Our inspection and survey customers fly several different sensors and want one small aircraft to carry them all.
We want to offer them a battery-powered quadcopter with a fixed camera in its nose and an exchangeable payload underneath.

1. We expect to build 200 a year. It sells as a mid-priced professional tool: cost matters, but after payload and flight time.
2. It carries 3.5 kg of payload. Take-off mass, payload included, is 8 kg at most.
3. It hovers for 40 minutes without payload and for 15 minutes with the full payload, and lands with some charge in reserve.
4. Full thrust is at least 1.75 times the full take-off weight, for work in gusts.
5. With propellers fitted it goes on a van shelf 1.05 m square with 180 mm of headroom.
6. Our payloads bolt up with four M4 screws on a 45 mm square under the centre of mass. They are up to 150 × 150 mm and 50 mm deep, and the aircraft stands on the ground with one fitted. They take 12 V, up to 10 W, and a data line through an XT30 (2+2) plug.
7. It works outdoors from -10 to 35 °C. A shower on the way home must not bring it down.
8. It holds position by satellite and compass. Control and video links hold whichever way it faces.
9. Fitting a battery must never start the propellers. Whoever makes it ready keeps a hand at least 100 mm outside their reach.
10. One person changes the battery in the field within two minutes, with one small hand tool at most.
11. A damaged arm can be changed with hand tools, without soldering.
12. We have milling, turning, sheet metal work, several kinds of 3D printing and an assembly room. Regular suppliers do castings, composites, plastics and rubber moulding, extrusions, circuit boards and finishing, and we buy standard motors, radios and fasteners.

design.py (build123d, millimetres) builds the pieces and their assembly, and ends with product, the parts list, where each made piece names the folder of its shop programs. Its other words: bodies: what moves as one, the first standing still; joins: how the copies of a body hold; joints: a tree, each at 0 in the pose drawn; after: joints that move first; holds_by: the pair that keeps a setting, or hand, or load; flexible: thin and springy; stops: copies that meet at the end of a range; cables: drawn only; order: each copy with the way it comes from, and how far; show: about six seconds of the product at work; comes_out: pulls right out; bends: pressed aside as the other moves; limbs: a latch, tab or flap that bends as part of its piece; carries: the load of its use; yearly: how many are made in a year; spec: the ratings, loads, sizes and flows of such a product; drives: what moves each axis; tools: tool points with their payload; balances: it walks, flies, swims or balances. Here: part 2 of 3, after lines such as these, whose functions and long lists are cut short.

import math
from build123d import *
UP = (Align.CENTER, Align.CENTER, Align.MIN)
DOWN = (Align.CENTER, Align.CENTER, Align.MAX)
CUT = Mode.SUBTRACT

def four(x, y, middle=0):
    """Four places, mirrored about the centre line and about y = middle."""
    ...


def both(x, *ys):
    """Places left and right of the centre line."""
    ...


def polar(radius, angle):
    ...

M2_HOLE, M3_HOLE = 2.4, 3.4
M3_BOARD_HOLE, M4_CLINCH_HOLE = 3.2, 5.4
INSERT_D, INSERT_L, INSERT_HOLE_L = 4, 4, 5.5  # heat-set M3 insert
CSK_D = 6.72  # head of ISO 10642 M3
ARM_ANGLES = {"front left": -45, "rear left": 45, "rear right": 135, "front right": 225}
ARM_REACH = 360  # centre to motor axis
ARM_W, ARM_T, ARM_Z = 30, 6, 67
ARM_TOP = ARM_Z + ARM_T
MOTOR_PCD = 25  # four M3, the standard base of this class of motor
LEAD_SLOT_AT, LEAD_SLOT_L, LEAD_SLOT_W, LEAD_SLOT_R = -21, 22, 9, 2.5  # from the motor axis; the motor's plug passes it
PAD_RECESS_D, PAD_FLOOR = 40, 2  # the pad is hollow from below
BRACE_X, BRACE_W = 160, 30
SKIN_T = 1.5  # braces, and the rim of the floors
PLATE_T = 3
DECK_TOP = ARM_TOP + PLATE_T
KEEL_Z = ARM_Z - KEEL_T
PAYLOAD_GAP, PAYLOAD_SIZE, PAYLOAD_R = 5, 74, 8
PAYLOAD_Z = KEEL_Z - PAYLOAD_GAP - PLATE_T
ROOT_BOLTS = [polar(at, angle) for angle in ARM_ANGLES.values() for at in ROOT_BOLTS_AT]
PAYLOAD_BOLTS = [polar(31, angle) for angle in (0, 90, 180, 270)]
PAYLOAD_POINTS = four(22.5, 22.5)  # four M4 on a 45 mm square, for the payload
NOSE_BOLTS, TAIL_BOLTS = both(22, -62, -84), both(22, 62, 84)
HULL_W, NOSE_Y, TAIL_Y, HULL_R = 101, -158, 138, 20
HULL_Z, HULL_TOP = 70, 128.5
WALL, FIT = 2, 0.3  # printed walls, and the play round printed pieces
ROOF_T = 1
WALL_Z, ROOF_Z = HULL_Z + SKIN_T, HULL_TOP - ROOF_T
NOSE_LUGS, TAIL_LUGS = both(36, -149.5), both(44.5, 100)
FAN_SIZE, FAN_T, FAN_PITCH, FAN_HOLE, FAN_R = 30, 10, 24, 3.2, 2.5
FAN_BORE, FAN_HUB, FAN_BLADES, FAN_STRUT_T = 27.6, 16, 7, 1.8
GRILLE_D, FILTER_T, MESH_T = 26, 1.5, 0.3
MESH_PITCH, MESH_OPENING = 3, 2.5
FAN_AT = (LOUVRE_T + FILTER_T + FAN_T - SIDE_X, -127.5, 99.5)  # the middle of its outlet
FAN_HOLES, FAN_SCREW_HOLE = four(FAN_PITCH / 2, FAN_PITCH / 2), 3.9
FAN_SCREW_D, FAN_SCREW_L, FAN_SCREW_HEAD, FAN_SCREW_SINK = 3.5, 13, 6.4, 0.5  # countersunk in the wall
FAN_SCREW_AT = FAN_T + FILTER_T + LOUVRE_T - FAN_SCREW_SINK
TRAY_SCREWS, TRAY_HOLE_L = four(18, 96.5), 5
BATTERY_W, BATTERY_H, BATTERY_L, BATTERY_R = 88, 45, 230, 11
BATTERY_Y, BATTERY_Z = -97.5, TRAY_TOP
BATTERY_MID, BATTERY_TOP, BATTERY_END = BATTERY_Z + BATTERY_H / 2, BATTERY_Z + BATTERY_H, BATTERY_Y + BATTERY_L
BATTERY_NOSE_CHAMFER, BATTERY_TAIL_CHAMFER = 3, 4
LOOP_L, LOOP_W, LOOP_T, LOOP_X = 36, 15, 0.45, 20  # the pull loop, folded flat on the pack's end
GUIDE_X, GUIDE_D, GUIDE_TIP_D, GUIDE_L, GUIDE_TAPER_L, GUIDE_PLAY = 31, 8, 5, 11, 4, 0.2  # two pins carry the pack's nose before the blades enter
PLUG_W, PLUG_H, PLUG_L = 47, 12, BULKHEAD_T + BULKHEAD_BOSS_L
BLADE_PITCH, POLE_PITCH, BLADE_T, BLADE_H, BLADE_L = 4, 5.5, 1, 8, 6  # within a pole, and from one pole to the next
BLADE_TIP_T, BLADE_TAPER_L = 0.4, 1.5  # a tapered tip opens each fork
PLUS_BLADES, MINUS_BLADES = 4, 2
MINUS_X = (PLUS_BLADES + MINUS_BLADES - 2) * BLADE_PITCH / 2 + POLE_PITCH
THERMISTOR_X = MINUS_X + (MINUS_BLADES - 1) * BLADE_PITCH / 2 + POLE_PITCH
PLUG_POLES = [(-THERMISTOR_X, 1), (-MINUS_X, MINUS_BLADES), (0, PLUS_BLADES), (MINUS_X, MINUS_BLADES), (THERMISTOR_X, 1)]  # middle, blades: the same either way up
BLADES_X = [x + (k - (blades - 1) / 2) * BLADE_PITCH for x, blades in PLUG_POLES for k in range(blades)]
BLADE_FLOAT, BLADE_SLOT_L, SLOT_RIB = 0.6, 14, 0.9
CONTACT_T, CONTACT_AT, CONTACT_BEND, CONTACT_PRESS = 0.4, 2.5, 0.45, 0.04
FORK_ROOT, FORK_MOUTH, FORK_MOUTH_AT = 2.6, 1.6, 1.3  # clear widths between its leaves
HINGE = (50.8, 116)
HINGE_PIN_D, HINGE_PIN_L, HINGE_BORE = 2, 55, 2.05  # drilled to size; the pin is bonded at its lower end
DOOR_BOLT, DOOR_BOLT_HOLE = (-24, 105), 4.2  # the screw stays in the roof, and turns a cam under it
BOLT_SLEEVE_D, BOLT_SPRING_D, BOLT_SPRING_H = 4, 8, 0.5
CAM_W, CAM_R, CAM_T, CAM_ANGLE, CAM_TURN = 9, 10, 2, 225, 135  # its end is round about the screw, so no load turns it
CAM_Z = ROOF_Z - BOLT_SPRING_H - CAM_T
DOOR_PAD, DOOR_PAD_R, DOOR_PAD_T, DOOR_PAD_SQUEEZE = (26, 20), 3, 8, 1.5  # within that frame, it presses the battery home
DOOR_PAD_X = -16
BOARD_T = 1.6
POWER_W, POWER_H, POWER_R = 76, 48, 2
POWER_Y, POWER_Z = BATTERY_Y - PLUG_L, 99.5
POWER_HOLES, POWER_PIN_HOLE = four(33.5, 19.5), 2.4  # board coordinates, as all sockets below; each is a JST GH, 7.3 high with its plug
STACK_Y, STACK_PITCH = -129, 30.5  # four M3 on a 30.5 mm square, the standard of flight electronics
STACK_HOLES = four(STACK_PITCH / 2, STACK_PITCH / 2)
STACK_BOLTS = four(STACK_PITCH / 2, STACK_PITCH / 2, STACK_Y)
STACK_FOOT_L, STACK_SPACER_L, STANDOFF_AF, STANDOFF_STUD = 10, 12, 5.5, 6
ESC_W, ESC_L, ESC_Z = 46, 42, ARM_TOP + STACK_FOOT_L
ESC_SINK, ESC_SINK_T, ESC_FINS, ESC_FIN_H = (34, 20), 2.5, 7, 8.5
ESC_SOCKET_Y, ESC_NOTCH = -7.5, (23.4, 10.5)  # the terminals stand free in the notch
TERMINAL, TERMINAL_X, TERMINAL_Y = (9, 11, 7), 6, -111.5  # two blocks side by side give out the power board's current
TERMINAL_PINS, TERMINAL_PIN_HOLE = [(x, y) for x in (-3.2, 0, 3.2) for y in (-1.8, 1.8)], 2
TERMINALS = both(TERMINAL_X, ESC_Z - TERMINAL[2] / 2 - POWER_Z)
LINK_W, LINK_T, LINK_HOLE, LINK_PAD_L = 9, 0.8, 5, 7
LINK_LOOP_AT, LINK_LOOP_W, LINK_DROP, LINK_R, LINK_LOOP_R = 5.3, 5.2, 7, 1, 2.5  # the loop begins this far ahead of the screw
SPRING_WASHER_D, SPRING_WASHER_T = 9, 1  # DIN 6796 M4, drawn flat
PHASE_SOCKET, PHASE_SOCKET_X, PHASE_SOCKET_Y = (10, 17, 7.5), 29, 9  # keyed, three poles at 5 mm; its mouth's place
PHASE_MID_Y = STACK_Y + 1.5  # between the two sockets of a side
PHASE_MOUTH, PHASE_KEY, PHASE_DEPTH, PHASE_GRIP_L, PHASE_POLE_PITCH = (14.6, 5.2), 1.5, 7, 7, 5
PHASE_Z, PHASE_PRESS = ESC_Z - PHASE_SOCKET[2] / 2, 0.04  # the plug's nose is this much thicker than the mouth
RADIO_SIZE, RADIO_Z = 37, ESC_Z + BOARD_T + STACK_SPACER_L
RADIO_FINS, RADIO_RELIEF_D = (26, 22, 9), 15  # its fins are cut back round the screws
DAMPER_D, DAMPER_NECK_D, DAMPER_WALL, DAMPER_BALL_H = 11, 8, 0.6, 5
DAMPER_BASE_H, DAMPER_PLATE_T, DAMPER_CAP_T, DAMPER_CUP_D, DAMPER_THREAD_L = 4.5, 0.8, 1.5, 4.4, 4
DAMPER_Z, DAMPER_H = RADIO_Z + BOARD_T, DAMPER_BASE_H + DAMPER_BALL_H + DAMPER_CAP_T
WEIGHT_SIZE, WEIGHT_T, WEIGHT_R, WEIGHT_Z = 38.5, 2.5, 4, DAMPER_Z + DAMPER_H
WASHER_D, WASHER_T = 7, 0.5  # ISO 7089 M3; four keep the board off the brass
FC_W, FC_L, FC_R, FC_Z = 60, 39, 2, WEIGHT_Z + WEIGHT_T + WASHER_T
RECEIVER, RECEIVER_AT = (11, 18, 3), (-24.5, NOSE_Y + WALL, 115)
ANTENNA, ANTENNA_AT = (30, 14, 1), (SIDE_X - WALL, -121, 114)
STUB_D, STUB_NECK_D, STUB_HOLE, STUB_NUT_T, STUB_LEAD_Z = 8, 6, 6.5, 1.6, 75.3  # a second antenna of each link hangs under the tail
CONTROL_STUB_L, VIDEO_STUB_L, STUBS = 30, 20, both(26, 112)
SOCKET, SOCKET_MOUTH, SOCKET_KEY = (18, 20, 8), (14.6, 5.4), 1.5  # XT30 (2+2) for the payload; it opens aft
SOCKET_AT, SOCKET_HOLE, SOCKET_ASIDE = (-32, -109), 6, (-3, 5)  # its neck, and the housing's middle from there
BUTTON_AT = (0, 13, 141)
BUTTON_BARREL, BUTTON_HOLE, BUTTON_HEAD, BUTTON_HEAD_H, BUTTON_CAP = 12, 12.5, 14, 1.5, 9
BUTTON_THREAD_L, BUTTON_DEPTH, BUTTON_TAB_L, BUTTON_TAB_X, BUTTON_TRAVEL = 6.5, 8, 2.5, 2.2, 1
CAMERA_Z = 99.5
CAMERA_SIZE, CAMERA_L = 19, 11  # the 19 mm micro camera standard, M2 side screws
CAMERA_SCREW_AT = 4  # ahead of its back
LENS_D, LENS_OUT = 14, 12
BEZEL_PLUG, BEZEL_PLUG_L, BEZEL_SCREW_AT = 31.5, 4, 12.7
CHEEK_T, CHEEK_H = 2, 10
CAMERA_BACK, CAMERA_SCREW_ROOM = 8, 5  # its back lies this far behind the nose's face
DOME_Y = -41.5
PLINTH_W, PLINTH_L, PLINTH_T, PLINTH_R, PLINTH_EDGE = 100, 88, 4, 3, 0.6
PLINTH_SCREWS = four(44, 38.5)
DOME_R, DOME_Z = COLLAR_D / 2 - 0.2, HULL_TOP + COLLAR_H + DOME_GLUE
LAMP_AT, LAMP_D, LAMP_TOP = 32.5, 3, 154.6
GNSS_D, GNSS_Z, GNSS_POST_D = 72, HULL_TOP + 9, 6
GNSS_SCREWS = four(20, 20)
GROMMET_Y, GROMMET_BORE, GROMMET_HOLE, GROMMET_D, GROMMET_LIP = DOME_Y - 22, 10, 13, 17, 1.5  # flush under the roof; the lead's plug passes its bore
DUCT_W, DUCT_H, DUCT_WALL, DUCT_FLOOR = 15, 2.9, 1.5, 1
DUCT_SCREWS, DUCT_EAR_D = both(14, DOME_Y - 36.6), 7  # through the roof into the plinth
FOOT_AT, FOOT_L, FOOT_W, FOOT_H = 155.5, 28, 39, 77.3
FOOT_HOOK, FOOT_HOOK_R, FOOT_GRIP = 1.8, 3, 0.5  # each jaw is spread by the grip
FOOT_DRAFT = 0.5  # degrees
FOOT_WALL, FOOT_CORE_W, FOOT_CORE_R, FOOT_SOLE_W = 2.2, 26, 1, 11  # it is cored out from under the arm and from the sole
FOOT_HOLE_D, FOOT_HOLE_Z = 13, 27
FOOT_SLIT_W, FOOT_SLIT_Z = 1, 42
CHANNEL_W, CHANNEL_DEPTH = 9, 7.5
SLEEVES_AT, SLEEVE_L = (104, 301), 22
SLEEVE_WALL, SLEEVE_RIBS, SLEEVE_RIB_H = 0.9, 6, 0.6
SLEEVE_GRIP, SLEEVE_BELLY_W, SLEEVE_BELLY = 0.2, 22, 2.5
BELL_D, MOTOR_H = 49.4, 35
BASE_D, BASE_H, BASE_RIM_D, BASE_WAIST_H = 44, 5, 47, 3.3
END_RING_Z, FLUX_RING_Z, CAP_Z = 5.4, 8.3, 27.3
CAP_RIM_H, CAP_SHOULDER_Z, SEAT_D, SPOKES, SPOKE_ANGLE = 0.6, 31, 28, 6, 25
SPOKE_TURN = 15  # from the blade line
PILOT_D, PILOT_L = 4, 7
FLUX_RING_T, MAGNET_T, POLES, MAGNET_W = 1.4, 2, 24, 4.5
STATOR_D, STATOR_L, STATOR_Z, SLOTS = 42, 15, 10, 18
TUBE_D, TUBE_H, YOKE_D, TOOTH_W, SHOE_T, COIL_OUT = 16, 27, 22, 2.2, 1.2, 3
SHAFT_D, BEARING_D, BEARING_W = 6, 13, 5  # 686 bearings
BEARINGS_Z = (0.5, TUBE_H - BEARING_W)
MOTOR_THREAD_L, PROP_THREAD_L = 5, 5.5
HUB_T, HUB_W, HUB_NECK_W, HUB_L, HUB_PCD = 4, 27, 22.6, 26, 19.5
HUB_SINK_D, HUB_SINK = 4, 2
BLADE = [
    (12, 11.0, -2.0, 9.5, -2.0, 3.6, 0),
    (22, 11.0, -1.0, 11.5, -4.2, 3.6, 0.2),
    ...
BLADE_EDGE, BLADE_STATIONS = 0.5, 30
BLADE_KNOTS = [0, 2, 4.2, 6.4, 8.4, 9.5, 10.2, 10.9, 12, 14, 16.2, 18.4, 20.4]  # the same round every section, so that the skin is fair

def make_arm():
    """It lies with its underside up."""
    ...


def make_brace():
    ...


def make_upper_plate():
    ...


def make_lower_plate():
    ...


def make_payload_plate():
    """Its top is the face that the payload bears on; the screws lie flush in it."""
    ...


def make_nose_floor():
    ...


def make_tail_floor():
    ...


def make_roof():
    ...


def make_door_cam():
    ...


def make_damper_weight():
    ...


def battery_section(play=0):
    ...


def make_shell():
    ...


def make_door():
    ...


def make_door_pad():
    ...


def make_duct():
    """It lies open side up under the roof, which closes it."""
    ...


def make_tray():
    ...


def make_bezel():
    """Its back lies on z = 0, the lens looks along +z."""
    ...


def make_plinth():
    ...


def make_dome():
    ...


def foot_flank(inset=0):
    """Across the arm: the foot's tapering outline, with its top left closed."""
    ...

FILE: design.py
def foot_cores(beyond=1):
    """The hollow under the arm and the two in the sole, led on beyond the foot's outside. The flanks and the eye keep their walls."""
    length, eye = FOOT_L - 2 * FOOT_WALL, FOOT_HOLE_D / 2 + FOOT_WALL
    with BuildPart() as upper:
        with BuildSketch(Plane.XY.offset(ARM_Z)) as mouth:
            RectangleRounded(length, FOOT_CORE_W, FOOT_CORE_R)
        extrude(amount=FOOT_HOLE_Z - ARM_Z, taper=FOOT_DRAFT)
        with BuildSketch(Plane.YZ):
            add(foot_flank(FOOT_WALL))
            with Locations((0, FOOT_HOLE_Z)):
                Circle(eye, mode=CUT)
        extrude(amount=FOOT_L / 2, both=True, mode=Mode.INTERSECT)
        extrude(mouth.sketch, amount=FOOT_H + beyond - ARM_Z)
    with BuildPart() as lower:
        with BuildSketch() as mouths, GridLocations((length + FOOT_WALL) / 2, 0, 2, 1):
            RectangleRounded((length - FOOT_WALL) / 2, FOOT_SOLE_W, FOOT_CORE_R)
        extrude(amount=FOOT_HOLE_Z - eye, taper=FOOT_DRAFT)
        extrude(mouths.sketch, amount=-beyond)
    return upper.part, lower.part


def foot_body():
    jaw, hook, mouth = ARM_W / 2 - FOOT_GRIP, ARM_W / 2 - FOOT_HOOK, ARM_W / 2 + 0.5
    eye, flare = FOOT_HOLE_D / 2, FOOT_L / 2 * math.tan(math.radians(FOOT_DRAFT))
    with BuildPart() as body:
        with BuildSketch(Plane.YZ):
            add(foot_flank())
        extrude(amount=FOOT_L / 2, both=True, taper=FOOT_DRAFT)
        with BuildSketch(Plane.YZ) as room:  # the jaws grip, and have no draft
            Polygon((0, ARM_Z), (jaw, ARM_Z), (jaw, ARM_TOP), (hook, ARM_TOP), (hook, ARM_TOP + 1.6), (mouth, FOOT_H), (FOOT_W, FOOT_H + 2), (0, FOOT_H + 2), align=None)
            fillet(room.vertices().sort_by_distance((mouth, FOOT_H, 0))[0], 1.5)
            mirror(about=Plane.YZ)
            with Locations((0, ARM_Z)):
                SlotOverall(2 * CHANNEL_DEPTH, CHANNEL_W, rotation=90)  # for the phase wires
                SlotOverall(2 * (ARM_Z - FOOT_SLIT_Z), FOOT_SLIT_W, rotation=90)  # lets the jaws spring
        extrude(amount=FOOT_L, both=True, mode=CUT)
        with Locations(*[Location((0, 0, FOOT_HOLE_Z), (0, way * 90, 0)) for way in (-1, 1)]):
            Cone(eye - flare, eye, FOOT_L / 2, align=UP, mode=CUT)
    return body.part


def make_foot():
    """It stands on z = 0; the arm runs along x."""
    with BuildPart() as foot:
        add(foot_body())
        add(foot_cores(), mode=CUT)
    return foot.part


def sleeve_room():
    """Across the arm: the room for it and, under it, for the three wires."""
    half, top, belly = ARM_W / 2 - SLEEVE_GRIP, ARM_T / 2 - SLEEVE_GRIP, SLEEVE_BELLY_W / 2
    low = -ARM_T / 2 - SLEEVE_BELLY
    with BuildSketch(Plane.YZ) as room:
        Polygon((-half, top), (-half, -top), (1.5 - half, -top), (-belly, low), (belly, low), (half - 1.5, -top), (half, -top), (half, top), align=None)
    return room.sketch


def sleeve_body():
    """The outside: a ribbed band led round the room."""
    half, top, belly = ARM_W / 2, ARM_T / 2, SLEEVE_BELLY_W / 2
    low, count = -top - SLEEVE_BELLY, 2 * SLEEVE_RIBS
    with BuildSketch(Plane.YZ) as core:
        Polygon((-half, top), (-half, -top), (-belly, low), (belly, low), (half, -top), (half, top), align=None)
        offset(amount=SLEEVE_WALL / 2)
    path = core.sketch.face().outer_wire()
    start = Plane(origin=path @ 0, x_dir=(1, 0, 0), z_dir=path % 0)
    out = math.copysign(1, start.y_dir.dot(start.origin))
    wave = [(SLEEVE_L * (k / count - 0.5), out * (SLEEVE_WALL / 2 + SLEEVE_RIB_H * (k % 2))) for k in range(count + 1)]
    with BuildPart() as body:
        with BuildSketch(start):
            with BuildLine():
                Spline(*wave, tangents=[(1, 0), (1, 0)])
                Polyline(wave[-1], (SLEEVE_L / 2, -0.2 * out), (-SLEEVE_L / 2, -0.2 * out), wave[0])
            make_face()
        sweep(path=path)
        extrude(core.sketch, amount=SLEEVE_L / 2, both=True)
    return body.part


def make_sleeve():
    with BuildPart() as sleeve:
        add(sleeve_body())
        extrude(sleeve_room(), amount=SLEEVE_L, both=True, mode=CUT)
    return sleeve.part


# ---------------------------------------------------------------- circuit boards

def make_power_board():
    with BuildPart() as board:
        with BuildSketch():
            RectangleRounded(POWER_W, POWER_H, POWER_R)
        extrude(amount=BOARD_T)
        with Locations(*POWER_HOLES):
            Hole(M3_BOARD_HOLE / 2)
        with Locations(*TERMINALS), Locations(*TERMINAL_PINS):
            Hole(TERMINAL_PIN_HOLE / 2)
        with Locations(*[(x, BATTERY_MID - POWER_Z) for x in BLADES_X]):
            Hole(POWER_PIN_HOLE / 2)
    return board.part


def make_flight_controller():
    with BuildPart() as board:
        with BuildSketch():
            RectangleRounded(FC_W, FC_L, FC_R)
        extrude(amount=BOARD_T)
        with Locations(*STACK_HOLES):
            Hole(M3_BOARD_HOLE / 2)
    return board.part


# ---------------------------------------------------------------- the motor, bought as one unit

def turned(*points):
    """A body of revolution about z from its (radius, height) outline."""
    with BuildPart() as part:
        with BuildSketch(Plane.XZ):
            Polygon(*points, align=None)
        revolve(axis=Axis.Z)
    return part.part


def ring(outside, bore, z, height):
    return turned((bore / 2, z), (outside / 2, z), (outside / 2, z + height), (bore / 2, z + height))


def make_motor_base():
    seat, low, high = BEARING_D / 2, BEARINGS_Z[0] + BEARING_W, BEARINGS_Z[1]
    with BuildPart() as base:
        add(turned((seat, 0), (BASE_D / 2, 0), (BASE_D / 2, BASE_WAIST_H), (BASE_RIM_D / 2, BASE_H), (TUBE_D / 2 + 1, BASE_H), (TUBE_D / 2 + 1, STATOR_Z),
                   (TUBE_D / 2, STATOR_Z), (TUBE_D / 2, TUBE_H), (seat, TUBE_H), (seat, high), (seat - 1, high), (seat - 1, low), (seat, low)))
        with Locations((0, 0, 2.1)), PolarLocations(BASE_D / 2, 4, 45):
            Box(6, 9, 1.4, mode=CUT)  # air slots in the rim
        with PolarLocations(16, 3, -90, 270):
            Cylinder(3.5, BASE_H, align=UP, mode=CUT)  # air windows
        with Locations((-BASE_D / 2, 0)):
            Box(20, LEAD_SLOT_W, BASE_H, align=UP, mode=CUT)  # way out for the leads
        with PolarLocations(MOTOR_PCD / 2, 4, 45):
            Cylinder(3 / 2, MOTOR_THREAD_L, align=UP, mode=CUT)
    return base.part


def make_stator_core():
    with BuildPart() as core:
        with BuildSketch(Plane.XY.offset(STATOR_Z)):
            Circle(STATOR_D / 2)
            Circle(STATOR_D / 2 - SHOE_T, mode=CUT)
            with PolarLocations(STATOR_D / 2, SLOTS, 180 / SLOTS):
                Rectangle(4, 1.6, mode=CUT)
            with PolarLocations((STATOR_D + TUBE_D) / 4, SLOTS):
                Rectangle((STATOR_D - TUBE_D) / 2 - SHOE_T, TOOTH_W)
            Circle(YOKE_D / 2)
            Circle(TUBE_D / 2, mode=CUT)
        extrude(amount=STATOR_L)
    return core.part


def make_winding():
    inner, outer = YOKE_D / 2 + 0.3, STATOR_D / 2 - SHOE_T - 0.6
    with BuildPart() as coil:
        for at, width in ((inner, 3.6), (outer, 6)):
            with BuildSketch(Plane.YZ.offset(at)), Locations((0, STATOR_Z + STATOR_L / 2)):
                RectangleRounded(width, STATOR_L + 2 * COIL_OUT, 1.5)
        loft()
        with Locations((0, 0, STATOR_Z)):
            Box(STATOR_D, TOOTH_W, STATOR_L, align=UP, mode=CUT)
    with BuildPart() as winding:
        add(ring(34, 30, STATOR_Z - COIL_OUT - 0.6, 1.2))  # the wires that link the coils
        with PolarLocations(0, SLOTS):
            add(coil.part)
    return winding.part


def make_bearing_outer():
    r = BEARING_D / 2
    return turned((r, 0), (r, BEARING_W), (4.2, BEARING_W), (4.2, BEARING_W - 0.4), (r - 0.8, BEARING_W - 0.4), (r - 0.8, 0.4), (4.2, 0.4), (4.2, 0))


def make_bearing_inner():
    with BuildPart() as inner:
        add(ring(8, SHAFT_D, 0, BEARING_W))
        with Locations((0, 0, BEARING_W / 2)), PolarLocations(4.68, 8):
            Sphere(1)
    return inner.part


def make_motor_shaft():
    top = MOTOR_H + PILOT_L
    return turned((1.5, BEARINGS_Z[0]), (SHAFT_D / 2, BEARINGS_Z[0]), (SHAFT_D / 2, MOTOR_H), (PILOT_D / 2, MOTOR_H), (PILOT_D / 2, top - 0.3),
                  (PILOT_D / 2 - 0.3, top), (0, top), (0, 7), (1.5, 7))


def make_motor_retainer():
    z = BEARINGS_Z[0]
    return turned((0, z - 2.6), (2.2, z - 2.6), (2.8, z - 1), (4, z - 1), (4, z), (1.5, z), (1.5, z + 5), (0, z + 5))


def make_motor_cap():
    out, bore, roof = BELL_D / 2, BELL_D / 2 - FLUX_RING_T, STATOR_Z + STATOR_L + COIL_OUT + 0.8
    gap = 180 / SPOKES - SPOKE_ANGLE / 2
    with BuildPart() as cap:
        add(turned((SHAFT_D / 2, TUBE_H), (4, TUBE_H), (4, roof), (bore - 1, roof), (bore - 1, CAP_Z - 1.5), (bore, CAP_Z - 1.5), (bore, CAP_Z), (out, CAP_Z),
                   (out, CAP_SHOULDER_Z), (SEAT_D / 2, MOTOR_H), (SHAFT_D / 2, MOTOR_H)))
        with BuildSketch(Plane.XY.offset(CAP_Z + CAP_RIM_H)):  # windows between the spokes
            with PolarLocations(0, SPOKES, SPOKE_TURN + 180 / SPOKES):
                Polygon((2, 0), polar(BELL_D, -gap - 1), polar(BELL_D, gap + 1), align=None)
            Circle(SEAT_D / 2 - 0.3, mode=CUT)
        extrude(amount=MOTOR_H, mode=CUT)
        with Locations((0, 0, MOTOR_H)), PolarLocations(HUB_PCD / 2, 6, 30):
            Cylinder(2 / 2, PROP_THREAD_L, align=DOWN, mode=CUT)
    return cap.part


def make_flux_ring():
    return ring(BELL_D, BELL_D - 2 * FLUX_RING_T, FLUX_RING_Z, CAP_Z - FLUX_RING_Z)


def make_magnets():
    bore = BELL_D / 2 - FLUX_RING_T
    with BuildPart() as magnets:
        with BuildSketch(Plane.XY.offset(STATOR_Z)):
            Circle(bore)
            Circle(bore - MAGNET_T, mode=CUT)
            with PolarLocations(bore - MAGNET_T, POLES):
                Rectangle(2 * MAGNET_T - 0.6, 2 * math.pi * (bore - MAGNET_T) / POLES - MAGNET_W, mode=CUT)
        extrude(amount=STATOR_L)
    return magnets.part


def make_end_ring():
    out, bore = BELL_D / 2, BELL_D / 2 - FLUX_RING_T
    return turned((bore - 1.5, END_RING_Z), (out - 0.6, END_RING_Z), (out, END_RING_Z + 0.6), (out, FLUX_RING_Z), (bore, FLUX_RING_Z), (bore, STATOR_Z), (bore - 1.5, STATOR_Z))


# ---------------------------------------------------------------- propellers, bought

def blade_row(radius):
    """The section at any radius, on smooth curves through the rows of BLADE."""
    k = max(i for i, row in enumerate(BLADE[:-1]) if row[0] <= radius)
    a, b, before, after = BLADE[k], BLADE[k + 1], BLADE[max(k - 1, 0)], BLADE[min(k + 2, len(BLADE) - 1)]
    step = b[0] - a[0]
    t = (radius - a[0]) / step
    return [(1 + 2 * t) * (1 - t) ** 2 * p + t * t * (3 - 2 * t) * q + step * t * (1 - t) * ((1 - t) * (q - o) / (b[0] - before[0]) - t * (r - p) / (after[0] - a[0]))
            for o, p, q, r in zip(before[1:], a[1:], b[1:], after[1:])]


def aerofoil(ahead, lead_z, behind, trail_z, thick, camber, hand):
    """Points round one blade section, from the trailing edge over the back and along the face."""
    lead, trail = Vector(-ahead, HUB_T + lead_z), Vector(behind, HUB_T + trail_z)
    chord = trail - lead
    normal = Vector(-chord.Y, chord.X).normalized()
    halves = [(0, 0), (0.03, 0.42), (0.12, 0.8), (0.32, 1), (0.56, 0.88), (0.8, 0.55), (1, BLADE_EDGE / thick)]
    back, face = ([lead + chord * s + normal * (4 * camber * s * (1 - s) + side * full * thick / 2) for s, full in halves] for side in (1, -1))
    return [(hand * p.X, p.Y) for p in back[::-1] + face[1:]]


def propeller(hand):
    root, span = BLADE[0][0], BLADE[-1][0] - BLADE[0][0]
    with BuildPart() as blade:
        for k in range(BLADE_STATIONS + 1):  # the sections stand closer at root and tip
            radius = root + span * (k / BLADE_STATIONS - 0.1 * math.sin(2 * math.pi * k / BLADE_STATIONS))
            points = aerofoil(*blade_row(radius), hand)
            with BuildSketch(Plane.YZ.offset(radius)):
                with BuildLine():
                    add(Edge.make_spline([Vector(*p) for p in points], parameters=BLADE_KNOTS))
                    Line(points[-1], points[0])
                make_face()
        loft()
    with BuildPart() as prop:
        with BuildSketch() as hub:
            Polygon((HUB_L / 2, -HUB_NECK_W / 2), (HUB_L / 2, HUB_NECK_W / 2), (0, HUB_W / 2), (-HUB_L / 2, HUB_NECK_W / 2), (-HUB_L / 2, -HUB_NECK_W / 2), (0, -HUB_W / 2), align=None)
            fillet(hub.vertices(), 2)
        extrude(amount=HUB_T)
        with PolarLocations(0, 2):
            add(blade.part)
        Hole(PILOT_D / 2 + 0.01)
        with Locations((0, 0, HUB_T)), PolarLocations(HUB_PCD / 2, 6, 30):
            CounterBoreHole(2.2 / 2, HUB_SINK_D / 2, HUB_SINK, HUB_T)
    return prop.part


def make_propeller_cw():
    return propeller(1)


def make_propeller_ccw():
    return propeller(-1)


# ---------------------------------------------------------------- bought electrics

def slot_width(blades):
    return (blades - 1) * BLADE_PITCH + POLE_PITCH - SLOT_RIB


def make_battery():
    front = Plane(origin=(0, BATTERY_Y, BATTERY_MID), x_dir=(1, 0, 0), z_dir=(0, 1, 0))
    with BuildPart() as pack:
        extrude(battery_section().moved(Pos(0, BATTERY_Y, 0)), amount=BATTERY_L, dir=(0, 1, 0))
        chamfer(pack.faces().sort_by(Axis.Y)[0].edges(), BATTERY_NOSE_CHAMFER)
        chamfer(pack.faces().sort_by(Axis.Y)[-1].edges(), BATTERY_TAIL_CHAMFER)
        with BuildSketch(front):  # a slot for each contact
            for x, blades in PLUG_POLES:
                with Locations((x, 0)):
                    Rectangle(slot_width(blades), BLADE_H + 2 * BLADE_FLOAT)
        extrude(amount=BLADE_SLOT_L, mode=CUT)
        with BuildSketch(front):  # a hole and a slot for the guide pins
            with Locations((-GUIDE_X, 0)):
                Circle(GUIDE_D / 2 + GUIDE_PLAY)
            with Locations((GUIDE_X, 0)):
                SlotCenterToCenter(1, GUIDE_D + 2 * GUIDE_PLAY)
        extrude(amount=GUIDE_L + 0.5, mode=CUT)
    return pack.part


def battery_contact(blades):
    """A strip, pressed into its slot, with a fork of two leaves for each blade; the pack's face is y = 0."""
    face = [(FORK_ROOT / 2, BLADE_SLOT_L), (BLADE_T / 2 - CONTACT_BEND, CONTACT_AT), (FORK_MOUTH / 2, FORK_MOUTH_AT)]
    with BuildSketch() as fork:
        Polygon(*face, *[(x + CONTACT_T, y) for x, y in face[::-1]], align=None)
        mirror(about=Plane.YZ)
    with BuildPart() as contact:
        with BuildSketch(), GridLocations(BLADE_PITCH, 0, blades, 1):
            add(fork.sketch)
        extrude(amount=BLADE_H / 2 - BLADE_FLOAT, both=True)
        with Locations((0, BLADE_SLOT_L - CONTACT_T / 2)):
            Box(slot_width(blades), CONTACT_T, BLADE_H + 2 * BLADE_FLOAT + CONTACT_PRESS)
    return contact.part


def make_battery_loop():
    with BuildPart() as loop:
        with BuildSketch():
            SlotOverall(LOOP_L, 2 * LOOP_T + FIT)
            SlotOverall(LOOP_L - 2 * LOOP_T, FIT, mode=CUT)
        extrude(amount=LOOP_W / 2, both=True)
    return loop.part


def make_battery_plug():
    tip = PLUG_L + BLADE_L
    flank = [(BLADE_T / 2, 0), (BLADE_T / 2, tip - BLADE_TAPER_L), (BLADE_TIP_T / 2, tip)]
    with BuildPart() as plug:
        Box(PLUG_W, PLUG_H, PLUG_L - 0.5, align=UP)
        with BuildSketch(Plane.XZ), Locations(*[(x, 0) for x in BLADES_X]):
            Polygon(*flank, *[(-x, z) for x, z in flank[::-1]], align=None)
        extrude(amount=BLADE_H / 2, both=True)
        chamfer(plug.edges().group_by(Axis.Z)[-1].filter_by(Axis.X), 0.3)
        with Locations(*[(x, 0) for x in BLADES_X]):
            Cylinder(POWER_PIN_HOLE / 2 - 0.1, BOARD_T + 1, align=DOWN)  # solder pins
    return plug.part


def make_terminal():
    """It stands on the board at z = 0; the thread runs along y."""
    with BuildPart() as terminal:
        Box(TERMINAL[0], TERMINAL[2], TERMINAL[1], align=UP)
        with Locations(*TERMINAL_PINS):
            Cylinder(TERMINAL_PIN_HOLE / 2 - 0.1, BOARD_T + 1, align=DOWN)
        with Locations(Location((0, 0, POWER_Y - BOARD_T - TERMINAL_Y), (90, 0, 0))):
            Cylinder(4 / 2, TERMINAL[2], mode=CUT)
    return terminal.part


def make_bus_link():
    """Its eye lies on z = 0 and its far end under z = 0."""
    near, far = -LINK_LOOP_AT, -LINK_LOOP_AT - LINK_LOOP_W
    tail, end = LINK_W / 2, far - LINK_R - LINK_PAD_L
    bends = [((near, 0), LINK_R), ((near - LINK_T, LINK_T), LINK_R + LINK_T), ((near, -LINK_DROP), LINK_LOOP_R), ((near - LINK_T, LINK_T - LINK_DROP), LINK_LOOP_R - LINK_T),
             ((far, -LINK_DROP), LINK_LOOP_R), ((far + LINK_T, LINK_T - LINK_DROP), LINK_LOOP_R - LINK_T), ((far, -LINK_T), LINK_R), ((far + LINK_T, 0), LINK_R + LINK_T)]
    under, over = [at for at, _ in bends[0::2]], [at for at, _ in bends[1::2]]
    with BuildPart() as link:
        with BuildSketch(Plane.YZ) as side:
            Polygon((tail, 0), (tail, LINK_T), *over, (end, 0), (end, -LINK_T), *under[::-1], align=None)
            for at, radius in bends:
                fillet(side.vertices().sort_by_distance((*at, 0))[0], radius)
        extrude(amount=LINK_W / 2, both=True)
        Hole(LINK_HOLE / 2)
    return link.part


def phase_mouth(press=0):
    """The keyed section of a motor's plug, across x."""
    with BuildSketch(Plane.YZ) as mouth:
        Rectangle(PHASE_MOUTH[0], PHASE_MOUTH[1] + press)
        chamfer(mouth.vertices().group_by(Axis.X)[-1], PHASE_KEY)
    return mouth.sketch


def make_phase_plug():
    with BuildPart() as plug:
        extrude(phase_mouth(PHASE_PRESS), amount=PHASE_DEPTH - 0.5, dir=(-1, 0, 0))
        chamfer(plug.edges().group_by(Axis.X)[0], 0.4)
        Box(PHASE_GRIP_L, *PHASE_SOCKET[1:], align=(Align.MIN, Align.CENTER, Align.CENTER))
    return plug.part


def make_speed_controller():
    with BuildPart() as esc:
        with BuildSketch():
            RectangleRounded(ESC_W, ESC_L, 2)
            with Locations((0, ESC_L / 2)):
                RectangleRounded(ESC_NOTCH[0], 2 * ESC_NOTCH[1], 1, mode=CUT)
        extrude(amount=BOARD_T)
        with Locations((0, 0, BOARD_T)):  # heat sink, its fins along the fan's stream
            Box(*ESC_SINK, ESC_SINK_T, align=UP)
            with GridLocations(0, (ESC_SINK[1] - 1) / (ESC_FINS - 1), 1, ESC_FINS):
                Box(ESC_SINK[0], 1, ESC_SINK_T + ESC_FIN_H, align=UP)
        with Locations((0, -10)), GridLocations(7.5, 7, 3, 2):
            Box(6, 5, 1.2, align=DOWN)  # drivers; the pads for plus and minus lie aft of them
        with Locations((ESC_W / 2, ESC_SOCKET_Y, BOARD_T)):
            Box(4.5, 9, 3, align=(Align.MAX, Align.CENTER, Align.MIN))  # keyed socket, 8 pins
        for at in PHASE_PLUGS:  # a keyed socket for each motor
            with Locations(Pos(0, -STACK_Y, -ESC_Z) * at):
                Box(*PHASE_SOCKET, align=(Align.MAX, Align.CENTER, Align.CENTER))
            extrude(phase_mouth().moved(Pos(0, -STACK_Y, -ESC_Z) * at), amount=PHASE_DEPTH, dir=(-at.position.X, 0, 0), mode=CUT)
        with Locations(*STACK_HOLES):
            Hole(M3_BOARD_HOLE / 2)
    return esc.part


def make_radio():
    with BuildPart() as radio:
        with BuildSketch():
            RectangleRounded(RADIO_SIZE, RADIO_SIZE, 3)
        extrude(amount=BOARD_T)
        with Locations((0, 0, BOARD_T)):
            Box(*RADIO_FINS[:2], 3, align=UP)
            with GridLocations(0, 3.5, 1, 7):
                Box(RADIO_FINS[0], 1, RADIO_FINS[2], align=UP)  # cooling fins, along the fan's stream
            with Locations(*STACK_HOLES):
                Cylinder(RADIO_RELIEF_D / 2, RADIO_FINS[2], align=UP, mode=CUT)
            with Locations((16, 0)):
                Box(5, 18, 3.5, align=UP)  # keyed sockets for camera, data and two antennas
            with Locations((-16, 5)):
                Box(5, 7, 3.5, align=UP)  # and for the supply
        with Locations(*STACK_HOLES):
            Hole(M3_BOARD_HOLE / 2)
    return radio.part


def make_fan_frame():
    """The air leaves by the face z = 0."""
    with BuildPart() as frame:
        with BuildSketch():
            RectangleRounded(FAN_SIZE, FAN_SIZE, FAN_R)
            Circle(FAN_BORE / 2, mode=CUT)
            with Locations(*FAN_HOLES):
                Circle(FAN_HOLE / 2, mode=CUT)
        extrude(amount=FAN_T)
        with BuildSketch():  # the motor's base on three struts
            Circle(FAN_HUB / 2)
            with PolarLocations(0, 3, -90):
                Rectangle(FAN_BORE / 2 + 0.5, 3, align=(Align.MIN, Align.CENTER))
        extrude(amount=FAN_STRUT_T)
    return frame.part

def make_fan_filter():
    """A mesh in a frame; the face z = 0 lies on the fan."""
    count = math.ceil(FAN_BORE / MESH_PITCH)
    with BuildPart() as screen:
        with BuildSketch():
            RectangleRounded(FAN_SIZE, FAN_SIZE, FAN_R)
            with Locations(*FAN_HOLES):
                Circle(FAN_SCREW_HOLE / 2, mode=CUT)
        extrude(amount=FILTER_T)
        with Locations((0, 0, 0), (0, 0, FILTER_T)):
            Cylinder(FAN_BORE / 2, FILTER_T - MESH_T, mode=CUT)
        with BuildSketch():
            with GridLocations(MESH_PITCH, MESH_PITCH, count, count):
                Rectangle(MESH_OPENING, MESH_OPENING)
            Circle(GRILLE_D / 2, mode=Mode.INTERSECT)
        extrude(amount=FILTER_T, mode=CUT)
    return screen.part


def make_fan_rotor():
    low, high = FAN_STRUT_T + 0.4, FAN_T - 0.5
    with BuildPart() as rotor:
        with Locations((0, 0, (low + high) / 2)):
            with PolarLocations(FAN_HUB / 2 + 2, FAN_BLADES):
                Box(8, 9, 0.6, rotation=(40, 0, 0))
            Cylinder(FAN_BORE / 2 - 0.5, high - low, mode=Mode.INTERSECT)
            Cylinder(FAN_HUB / 2, high - low)
    return rotor.part


def make_camera():
    """As the bezel: z = 0 is the nose's face."""
    with BuildPart() as camera:
        with BuildSketch(Plane.XY.offset(-CAMERA_BACK)):
            RectangleRounded(CAMERA_SIZE, CAMERA_SIZE, 1.5)
        extrude(amount=CAMERA_L)
        add(turned((0, 0), (LENS_D / 2, 0), (LENS_D / 2, LENS_OUT - 0.4), (LENS_D / 2 - 0.4, LENS_OUT), (LENS_D / 2 - 1, LENS_OUT), (LENS_D / 2 - 1.3, LENS_OUT - 0.5), (0, LENS_OUT - 0.2)))
        for way in (-1, 1):
            with Locations(Location((way * CAMERA_SIZE / 2, 0, CAMERA_SCREW_AT - CAMERA_BACK), (0, 90, 0))):
                Cylinder(2 / 2, 8, mode=CUT)
    return camera.part


def make_gnss():
    with BuildPart() as gnss:
        Cylinder(GNSS_D / 2, BOARD_T, align=UP)
        with BuildSketch(Plane.XY.offset(BOARD_T)):
            RectangleRounded(34, 34, 3)  # ceramic patch antenna
        extrude(amount=6)
        with Locations((0, 8)):
            Box(17, 22, 2.5, align=DOWN)  # receiver
        with Locations((0, -9)):
            Box(12, 5, 4.2, align=DOWN)  # keyed socket
        with Locations(*GNSS_SCREWS):
            Hole(M2_HOLE / 2)
    return gnss.part


def make_status_lamp():
    top = LAMP_TOP - GNSS_Z - BOARD_T
    return turned((0, 0), (LAMP_D / 2, 0), (LAMP_D / 2, top - 1.2), (LAMP_D / 2 - 0.4, top - 0.4), (0.5, top), (0, top))


def make_receiver():
    with BuildPart() as receiver:
        Box(*RECEIVER, align=UP)
        with Locations((0, 6, RECEIVER[2])):
            Box(4, 4, 3, align=UP)  # ceramic antenna
    return receiver.part


def make_antenna():
    with BuildPart() as antenna:
        with BuildSketch():
            RectangleRounded(*ANTENNA[:2], 2)
        extrude(amount=ANTENNA[2])
    return antenna.part


def stub_antenna(length):
    """It hangs under z = 0; its lead leaves the neck sideways, over the nut."""
    neck = PLATE_T + STUB_NUT_T
    with BuildPart() as stub:
        Cylinder(STUB_D / 2, length, align=DOWN)
        fillet(stub.edges().sort_by(Axis.Z)[0], 3)
        Cylinder(STUB_NECK_D / 2, neck, align=UP)
        Cylinder(2, neck + 1.2, align=UP)
    return stub.part


def make_payload_socket():
    with BuildPart() as socket:
        with Locations(SOCKET_ASIDE):
            Box(*SOCKET, align=DOWN)
        Cylinder(SOCKET_HOLE / 2 - 0.05, PLATE_T + 1, align=UP)  # neck for its lead
        with BuildSketch(Plane.XZ.offset(-SOCKET_ASIDE[1] - SOCKET[1] / 2)) as mouth:
            with Locations((SOCKET_ASIDE[0], -SOCKET[2] / 2)):
                Rectangle(*SOCKET_MOUTH)
            chamfer(mouth.vertices().group_by(Axis.X)[-1], SOCKET_KEY)
        extrude(amount=6, mode=CUT)
    return socket.part


def make_button_body():
    with BuildPart() as body:
        Cylinder(BUTTON_HEAD / 2, BUTTON_HEAD_H, align=UP)
        chamfer(body.edges().sort_by(Axis.Z)[-1], 0.8)
        Cylinder(BUTTON_BARREL / 2, BUTTON_THREAD_L, align=DOWN)
        Cylinder(BUTTON_BARREL / 2 - 1, BUTTON_DEPTH, align=DOWN)
        with Locations((-BUTTON_TAB_X, 0, -BUTTON_DEPTH), (BUTTON_TAB_X, 0, -BUTTON_DEPTH)):
            Box(0.5, 2.2, BUTTON_TAB_L, align=DOWN)
        with Locations((0, 0, BUTTON_HEAD_H - 2.6 - BUTTON_TRAVEL)):
            Cylinder(BUTTON_CAP / 2 + 0.1, 9, align=UP, mode=CUT)
    return body.part


def make_button_cap():
    with BuildPart() as cap:
        with Locations((0, 0, BUTTON_HEAD_H - 2.5)):
            Cylinder(BUTTON_CAP / 2, 2.8, align=UP)
        fillet(cap.edges().sort_by(Axis.Z)[-1], 0.25)
    return cap.part


def make_button_nut():
    with BuildPart() as nut:
        with BuildSketch(Plane.XY.offset(-WALL)):
            RegularPolygon(BUTTON_HEAD / 2, 6, major_radius=False)
            Circle(BUTTON_BARREL / 2 + 0.04, mode=CUT)
        extrude(amount=-3)
    return nut.part


# ---------------------------------------------------------------- standard parts

def screw(d, length, head, key, socket_depth):
    """A socket screw; head is the (radius, height) outline of its head, from the bearing face up."""
    top = head[-1][1]
    with BuildPart() as part:
        add(turned((0, -length), (0.38 * d, -length), (d / 2, 0.12 * d - length), *head, (0, top)))
        with BuildSketch(Plane.XY.offset(top)):
            RegularPolygon(key / 2, 6, major_radius=False)
        extrude(amount=-socket_depth, mode=CUT)
    return part.part


def button_screw(d, length):  # ISO 7380
    r, k, key = 0.95 * d, 0.55 * d, {3: 2, 4: 2.5}[d]
    with BuildPart() as part:
        with BuildSketch(Plane.XZ):
            with BuildLine():
                Polyline((0.45 * d, k), (0, k), (0, -length), (0.38 * d, -length), (d / 2, 0.12 * d - length), (d / 2, 0), (r, 0), (r, 0.15 * k))
                RadiusArc((r, 0.15 * k), (0.45 * d, k), -d)
            make_face()
        revolve(axis=Axis.Z)
        with BuildSketch(Plane.XY.offset(k)):
            RegularPolygon(key / 2, 6, major_radius=False)
        extrude(amount=-0.6 * k, mode=CUT)
    return part.part


def pan_screw(d, length, head_d, head_h):  # ISO 7045, and the thread-forming screws
    with BuildPart() as part:
        add(turned((0, -length), (0.3 * d, -length), (d / 2, 0.4 * d - length), (d / 2, 0), (head_d / 2, 0), (head_d / 2, 0.5 * head_h), (0.32 * head_d, head_h), (0, head_h)))
        with Locations((0, 0, head_h)), PolarLocations(0, 2, 0, 180):
            Box(d, 0.5, 1, align=DOWN, mode=CUT)
    return part.part


def make_fan_screw():
    r, head = FAN_SCREW_D / 2, FAN_SCREW_HEAD / 2
    with BuildPart() as part:
        add(turned((0, -FAN_SCREW_L), (0.6 * r, -FAN_SCREW_L), (r, r - FAN_SCREW_L), (r, r - head), (head, 0), (0, 0)))
        with PolarLocations(0, 2, 0, 180):
            Box(FAN_SCREW_D, 0.5, 1, align=DOWN, mode=CUT)
    return part.part


def make_clinch_nut():  # M4, self-clinching
    return turned((2, -0.9), (M4_CLINCH_HOLE / 2, -0.9), (M4_CLINCH_HOLE / 2, 0), (3.95, 0), (3.95, 2), (2, 2))


def hex_nut(d, flats, height, total=0):  # ISO 4032; with its total height, ISO 10511
    with BuildPart() as nut:
        with BuildSketch():
            RegularPolygon(flats / 2, 6, major_radius=False)
        extrude(amount=height)
        if total:
            Cylinder(0.47 * flats, total, align=UP)
        Hole(d / 2)
    return nut.part


def standoff(length):  # M3, male-female
    with BuildPart() as post:
        with BuildSketch():
            RegularPolygon(STANDOFF_AF / 2, 6, major_radius=False)
        extrude(amount=length)
        Cylinder(3 / 2, STANDOFF_STUD, align=DOWN)
        with Locations((0, 0, length)):
            Cylinder(3 / 2, STANDOFF_STUD, align=DOWN, mode=CUT)
    return post.part


def make_damper_stud():
    with BuildPart() as base:
        with BuildSketch():
            RegularPolygon(STANDOFF_AF / 2, 6, major_radius=False)
        extrude(amount=DAMPER_BASE_H)
        Cylinder(3 / 2, STANDOFF_STUD, align=DOWN)
        with Locations((0, 0, DAMPER_BASE_H)):
            Cylinder(DAMPER_NECK_D / 2, DAMPER_PLATE_T, align=DOWN)
    return base.part


def make_damping_bush():
    """A hollow ball, bonded between the stud's plate and the nut's."""
    low, high = DAMPER_BASE_H, DAMPER_BASE_H + DAMPER_BALL_H
    with BuildPart() as ball:
        with BuildSketch(Plane.XZ):
            with BuildLine():
                for inset in (0, DAMPER_WALL):
                    ThreePointArc((DAMPER_NECK_D / 2 - inset, low), (DAMPER_D / 2 - inset, (low + high) / 2), (DAMPER_NECK_D / 2 - inset, high))
                for z in (low, high):
                    Line((DAMPER_NECK_D / 2 - DAMPER_WALL, z), (DAMPER_NECK_D / 2, z))
            make_face()
        revolve(axis=Axis.Z)
    return ball.part


def make_damper_nut():
    """Its cup hangs in the ball and ends the travel on a hard landing."""
    r, cup, top, floor = DAMPER_NECK_D / 2, DAMPER_CUP_D / 2, DAMPER_H - DAMPER_CAP_T, DAMPER_H - DAMPER_THREAD_L
    return turned((0, floor - 0.5), (cup, floor - 0.5), (cup, top), (r, top), (r, DAMPER_H), (1.5, DAMPER_H), (1.5, floor), (0, floor))


def make_grommet():
    bore, waist, rim, top = GROMMET_BORE / 2, GROMMET_HOLE / 2 - 0.05, GROMMET_D / 2, ROOF_T + GROMMET_LIP
    return turned((bore + 0.5, 0), (waist, 0), (waist, ROOF_T), (rim, ROOF_T), (rim, top), (bore + 0.5, top), (bore, top - 0.5), (bore, 0.5))


# ---------------------------------------------------------------- places

FLIP = Rot(180, 0, 0)
ARMS = [Rot(0, 0, angle) for angle in ARM_ANGLES.values()]
STATORS = [arm * Pos(ARM_REACH, 0, ARM_TOP) for arm in ARMS]
ROTORS = [stator * Rot(0, 0, 90) for stator in STATORS]  # the blades stand square to the arms
NOSE = Location(Plane(origin=(0, NOSE_Y, CAMERA_Z), x_dir=(1, 0, 0), z_dir=(0, -1, 0)))
POWER = Location(Plane(origin=(0, POWER_Y, POWER_Z), x_dir=(1, 0, 0), z_dir=(0, -1, 0)))
BUTTON = Pos(*BUTTON_AT)
FAN = Location(Plane(origin=FAN_AT, x_dir=(0, 1, 0), z_dir=(-1, 0, 0)))
PHASE_PLUGS = [Location((x, y, PHASE_Z), (0, 0, 0 if x > 0 else 180)) for x, y in four(PHASE_SOCKET_X, PHASE_SOCKET_Y, PHASE_MID_Y)]
MOTOR_HOLES = [polar(MOTOR_PCD / 2, 45 + 90 * k) for k in range(4)]
HUB_HOLES = [polar(HUB_PCD / 2, 30 + 60 * k) for k in range(6)]

if __name__ == "__main__":
    arm, brace, foot, sleeve = make_arm(), make_brace(), make_foot(), make_sleeve()
    base, core, winding, outer, inner = make_motor_base(), make_stator_core(), make_winding(), make_bearing_outer(), make_bearing_inner()
    shaft, retainer, cap, flux_ring, magnets, end_ring = make_motor_shaft(), make_motor_retainer(), make_motor_cap(), make_flux_ring(), make_magnets(), make_end_ring()
    clockwise, anticlockwise = make_propeller_cw(), make_propeller_ccw()
    m3x4, m3x5, m3x6, m3x8, m3x10, m3x12 = (button_screw(3, length) for length in (4, 5, 6, 8, 10, 12))
    m4x8, m4x18 = button_screw(4, 8), button_screw(4, 18)
    m2x6_cap = screw(2, 6, [(1, 0), (1.9, 0), (1.9, 1.8), (1.75, 2)], 1.5, 1.1)
    m3x16_sunk = screw(3, 16, [(1.5, -1.86), (CSK_D / 2, 0)], 2, 1.2)
    m2x5_pan, tapping, fan_screw = pan_screw(2, 5, 4, 1.6), pan_screw(2.2, 6.5, 4.2, 1.8), make_fan_screw()
    m3_nut, m3_lock_nut, m4_lock_nut, m4_clinch = hex_nut(3, 5.5, 2.4), hex_nut(3, 5.5, 2.4, 4), hex_nut(4, 7, 3.2, 5), make_clinch_nut()
    insert, payload_spacer, stub_nut = ring(INSERT_D, 3, -INSERT_L, INSERT_L), ring(8, 3.2, 0, PAYLOAD_GAP), hex_nut(STUB_NECK_D, 8, STUB_NUT_T)
    stack_foot, stack_spacer, washer = hex_nut(3, STANDOFF_AF, STACK_FOOT_L), standoff(STACK_SPACER_L), ring(WASHER_D, 3.2, 0, WASHER_T)
    damper_stud, bush, damper_nut, terminal, phase_plug = make_damper_stud(), make_damping_bush(), make_damper_nut(), make_terminal(), make_phase_plug()
    minus_contact, thermistor_contact = battery_contact(MINUS_BLADES), battery_contact(1)
    link, spring_washer = make_bus_link(), ring(SPRING_WASHER_D, 4.3, 0, SPRING_WASHER_T)
    pin = turned((0, 0), (0.4 * HINGE_PIN_D, 0), (HINGE_PIN_D / 2, 0.2), (HINGE_PIN_D / 2, HINGE_PIN_L - 0.2), (0.4 * HINGE_PIN_D, HINGE_PIN_L), (0, HINGE_PIN_L))
    assembly = Compound(children=[
        Pos(0, 0, KEEL_Z) * make_lower_plate(),  # Lower plate-1
        Pos(0, 0, ARM_TOP) * make_upper_plate(),  # Upper plate-1
        *[at * Pos(0, 0, ARM_TOP) * FLIP * arm for at in ARMS],  # Arm
        *[Pos(0, 0, ARM_TOP) * Rot(0, 0, turn) * Pos(BRACE_X, 0) * brace for turn in (0, 180)],  # Brace
        *[at * Pos(FOOT_AT, 0) * foot for at in ARMS],  # Foot
        *[at * Pos(along, 0, ARM_Z + ARM_T / 2) * sleeve for at in ARMS for along in SLEEVES_AT],  # Sleeve
        Pos(0, 0, HULL_Z) * make_nose_floor(),  # Nose floor-1
        Pos(0, 0, HULL_Z) * make_tail_floor(),  # Tail floor-1
        Pos(0, 0, PAYLOAD_Z + PLATE_T) * FLIP * make_payload_plate(),  # Payload plate-1
        make_tray(),  # Battery tray-1
        make_shell(),  # Shell-1
        Pos(0, 0, ROOF_Z) * make_roof(),  # Roof-1
        Pos(0, GROMMET_Y, ROOF_Z) * make_grommet(),  # Roof grommet-1
        make_duct(),  # Lead duct-1
        make_door(),  # Tail door-1
        Location((DOOR_PAD_X, BATTERY_END + DOOR_PAD_T - DOOR_PAD_SQUEEZE, BATTERY_MID), (90, 0, 0)) * make_door_pad(),  # Door pad-1
        Location((*DOOR_BOLT, CAM_Z), (0, 0, CAM_ANGLE)) * make_door_cam(),  # Door cam-1
        Pos(*HINGE, WALL_Z) * pin,  # Hinge pin-1
        Pos(0, DOME_Y, HULL_TOP) * make_plinth(),  # Plinth-1
        Pos(0, DOME_Y, DOME_Z) * make_dome(),  # Dome-1
        NOSE * make_bezel(),  # Camera bezel-1
        *[at * base for at in STATORS],  # Motor base
        *[at * core for at in STATORS],  # Motor stator
        *[at * winding for at in STATORS],  # Motor winding
        *[at * Pos(0, 0, z) * outer for at in STATORS for z in BEARINGS_Z],  # Motor bearing outer ring
        *[at * Pos(0, 0, z) * inner for at in ROTORS for z in BEARINGS_Z],  # Motor bearing inner ring
        *[at * shaft for at in ROTORS],  # Motor shaft
        *[at * retainer for at in ROTORS],  # Motor shaft retainer
        *[at * cap for at in ROTORS],  # Motor bell cap
        *[at * flux_ring for at in ROTORS],  # Motor rotor ring
        *[at * magnets for at in ROTORS],  # Motor magnets
        *[at * end_ring for at in ROTORS],  # Motor end ring
        *[at * Pos(0, 0, MOTOR_H) * clockwise for at in ROTORS[0::2]],  # Propeller CW
        *[at * Pos(0, 0, MOTOR_H) * anticlockwise for at in ROTORS[1::2]],  # Propeller CCW
        make_battery(),  # Battery-1
        Pos(0, BATTERY_Y, BATTERY_MID) * battery_contact(PLUS_BLADES),  # Battery plus contact-1
        *[Pos(*at, BATTERY_MID) * minus_contact for at in both(MINUS_X, BATTERY_Y)],  # Battery minus contact
        *[Pos(*at, BATTERY_MID) * thermistor_contact for at in both(THERMISTOR_X, BATTERY_Y)],  # Battery thermistor contact
        Pos(LOOP_X, BATTERY_END + LOOP_T + FIT / 2, BATTERY_MID) * make_battery_loop(),  # Battery pull loop-1
        POWER * make_power_board(),  # Power board-1
        POWER * Pos(0, BATTERY_MID - POWER_Z) * FLIP * make_battery_plug(),  # Battery plug-1
        *[POWER * Pos(*at, BOARD_T) * terminal for at in TERMINALS],  # Bus terminal
        Pos(0, STACK_Y, ESC_Z) * make_speed_controller(),  # Speed controller-1
        *[Pos(*at, ESC_Z) * link for at in both(TERMINAL_X, TERMINAL_Y)],  # Bus link
        *[at * phase_plug for at in PHASE_PLUGS],  # Motor plug
        FAN * make_fan_frame(),  # Fan frame-1
        FAN * make_fan_rotor(),  # Fan rotor-1
        FAN * Pos(0, 0, FAN_T) * make_fan_filter(),  # Fan filter-1
        Pos(0, STACK_Y, WEIGHT_Z) * make_damper_weight(),  # Damper weight-1
        Pos(0, STACK_Y, FC_Z) * make_flight_controller(),  # Flight controller-1
        Pos(0, STACK_Y, RADIO_Z) * make_radio(),  # Video radio-1
        NOSE * make_camera(),  # Camera-1
        Pos(0, DOME_Y, GNSS_Z) * make_gnss(),  # Satellite receiver-1
        Pos(0, DOME_Y - LAMP_AT, GNSS_Z + BOARD_T) * make_status_lamp(),  # Status lamp-1
        Location(RECEIVER_AT, (-90, 0, 0)) * make_receiver(),  # Control receiver-1
        Location(Plane(origin=ANTENNA_AT, x_dir=(0, 1, 0), z_dir=(-1, 0, 0))) * make_antenna(),  # Antenna-1
        Pos(*STUBS[0], HULL_Z) * stub_antenna(CONTROL_STUB_L),  # Tail control antenna-1
        Pos(*STUBS[1], HULL_Z) * stub_antenna(VIDEO_STUB_L),  # Tail video antenna-1
        *[Pos(*at, ARM_TOP) * stub_nut for at in STUBS],  # Antenna nut
        Pos(*SOCKET_AT, HULL_Z) * make_payload_socket(),  # Payload socket-1
        BUTTON * make_button_body(),  # Arming button body-1
        BUTTON * make_button_cap(),  # Arming button cap-1
        BUTTON * make_button_nut(),  # Arming button nut-1
        *[Pos(*at, DECK_TOP) * m4x18 for at in ROOT_BOLTS],  # Root bolt
        *[Pos(*at, KEEL_Z) * FLIP * m4_lock_nut for at in ROOT_BOLTS],  # Root nut
        *[Pos(*at, ARM_TOP + SKIN_T) * m3x10 for at in four(BRACE_X, BRACE_X)],  # Brace screw
        *[Pos(*at, ARM_Z) * FLIP * m3_nut for at in four(BRACE_X, BRACE_X)],  # Brace nut
        *[at * Pos(*hole, -PAD_FLOOR) * FLIP * m3x6 for at in STATORS for hole in MOTOR_HOLES],  # Motor screw
        *[at * Pos(*hole, MOTOR_H + HUB_T - HUB_SINK) * m2x6_cap for at in ROTORS for hole in HUB_HOLES],  # Propeller screw
        *[Pos(*at, DECK_TOP) * m3x12 for at in NOSE_BOLTS + TAIL_BOLTS],  # Floor bolt
        *[Pos(*at, HULL_Z) * FLIP * m3_lock_nut for at in NOSE_BOLTS + TAIL_BOLTS],  # Floor nut
        *[Pos(*at, HULL_Z) * FLIP * m3x6 for at in TRAY_SCREWS],  # Tray screw
        *[Pos(*at, PAYLOAD_Z) * FLIP * m3x16_sunk for at in PAYLOAD_BOLTS],  # Payload plate screw
        *[Pos(*at, PAYLOAD_Z + PLATE_T) * payload_spacer for at in PAYLOAD_BOLTS],  # Payload spacer
        *[Pos(*at, ARM_Z) * m3_lock_nut for at in PAYLOAD_BOLTS],  # Lower plate nut
        *[Pos(*at, PAYLOAD_Z + PLATE_T) * m4_clinch for at in PAYLOAD_POINTS],  # Payload nut
        *[Pos(*at, HULL_Z) * FLIP * m3x8 for at in STACK_BOLTS],  # Stack screw
        *[Pos(*at, ARM_TOP) * stack_foot for at in STACK_BOLTS],  # Stack foot
        *[Pos(*at, ESC_Z + BOARD_T) * stack_spacer for at in STACK_BOLTS],  # Stack spacer
        *[Pos(*at, DAMPER_Z) * damper_stud for at in STACK_BOLTS],  # Damper stud
        *[Pos(*at, DAMPER_Z) * bush for at in STACK_BOLTS],  # Damping bush
        *[Pos(*at, DAMPER_Z) * damper_nut for at in STACK_BOLTS],  # Damper nut
        *[Pos(*at, WEIGHT_Z + WEIGHT_T) * washer for at in STACK_BOLTS],  # Flight controller washer
        *[Pos(*at, FC_Z + BOARD_T) * m3x8 for at in STACK_BOLTS],  # Flight controller screw
        *[Pos(*at, ESC_Z + LINK_T) * spring_washer for at in both(TERMINAL_X, TERMINAL_Y)],  # Terminal washer
        *[Pos(*at, ESC_Z + LINK_T + SPRING_WASHER_T) * m4x8 for at in both(TERMINAL_X, TERMINAL_Y)],  # Terminal screw
        *[FAN * Pos(*at, FAN_SCREW_AT) * fan_screw for at in FAN_HOLES],  # Fan screw
        *[at * insert for at in [POWER * Pos(*hole) for hole in POWER_HOLES] + [Pos(*hole, ARM_TOP) * FLIP for hole in TRAY_SCREWS]],  # Tray insert
        *[POWER * Pos(*at, BOARD_T) * m3x5 for at in POWER_HOLES],  # Power board screw
        *[Pos(*at, ARM_TOP) * FLIP * insert for at in NOSE_LUGS + TAIL_LUGS],  # Lug insert
        *[Pos(*at, HULL_Z) * FLIP * m3x8 for at in NOSE_LUGS + TAIL_LUGS],  # Shell screw
        *[Pos(0, DOME_Y) * Pos(*at, ROOF_Z) * insert for at in PLINTH_SCREWS],  # Roof insert
        *[Pos(0, DOME_Y) * Pos(*at, HULL_TOP + PLINTH_T) * m3x10 for at in PLINTH_SCREWS],  # Plinth screw
        *[Pos(0, DOME_Y) * Pos(*at, GNSS_Z) * FLIP * tapping for at in GNSS_SCREWS],  # Receiver screw
        *[Pos(*at, ROOF_Z - DUCT_FLOOR) * FLIP * tapping for at in DUCT_SCREWS],  # Duct screw
        *[NOSE * Pos(0, way * BEZEL_SCREW_AT, -BEZEL_PLUG_L - WALL) * FLIP * tapping for way in (-1, 1)],  # Bezel screw
        *[NOSE * Pos(way * (CAMERA_SIZE / 2 + CHEEK_T), 0, CAMERA_SCREW_AT - CAMERA_BACK) * Rot(0, way * 90, 0) * m2x5_pan for way in (-1, 1)],  # Camera screw
        Pos(*DOOR_BOLT, HULL_TOP) * m3x4,  # Door bolt-1
        Pos(*DOOR_BOLT, CAM_Z + CAM_T) * ring(BOLT_SLEEVE_D, 3.2, 0, BOLT_SPRING_H + ROOF_T),  # Door bolt sleeve-1
        Pos(*DOOR_BOLT, CAM_Z + CAM_T) * ring(BOLT_SPRING_D, DOOR_BOLT_HOLE, 0, BOLT_SPRING_H),  # Door bolt spring-1
    ])

# ---------------------------------------------------------------- wiring

PHASE_D, PHASE_PITCH = 2.4, 2.6  # 14 AWG, 2.1 mm2, in PTFE
UNDER_ARM = ARM_Z - PHASE_D / 2 - 0.1
ROUND_NUT = 7.5  # the wires swerve aft round the brace's nut
SIGNAL_D, CORE_D, COAX_D = 1.2, 0.9, 1.1  # thickness of the flat leads of 26 AWG; one core of 28 AWG; an antenna's lead
BEND = 3.5  # radius of a bend, in diameters


def cable(d, finish, *way):
    """way: (place, direction) pairs."""
    return {"d": d, "finish": finish, "through": [["frame", [round(v, 2) for v in at], [round(v, 3) for v in Vector(*heading).normalized()]] for at, heading in way]}


def lead(d, finish, *corners):
    """A cable in straight runs from corner to corner, each corner rounded."""
    points = [Vector(*corner) for corner in corners]
    way = [(points[0], points[1] - points[0])]
    for before, at, after in zip(points, points[1:], points[2:]):
        come, go = (at - before).normalized(), (after - at).normalized()
        half = math.radians(come.get_angle(go)) / 2
        reach = d * max(BEND * math.tan(half), 2)
        way += [(at - come * reach, come), (at + (go - come).normalized() * reach * math.tan(half / 2), come + go), (at + go * reach, go)]
    return cable(d, finish, *way, (points[-1], points[-1] - points[-2]))


def on_arm(angle, along, across, z, heading):
    """A place and a direction given along and across the arm at that angle."""
    return tuple(Vector(along, across, z).rotate(Axis.Z, angle)), tuple(Vector(*heading).rotate(Axis.Z, angle))
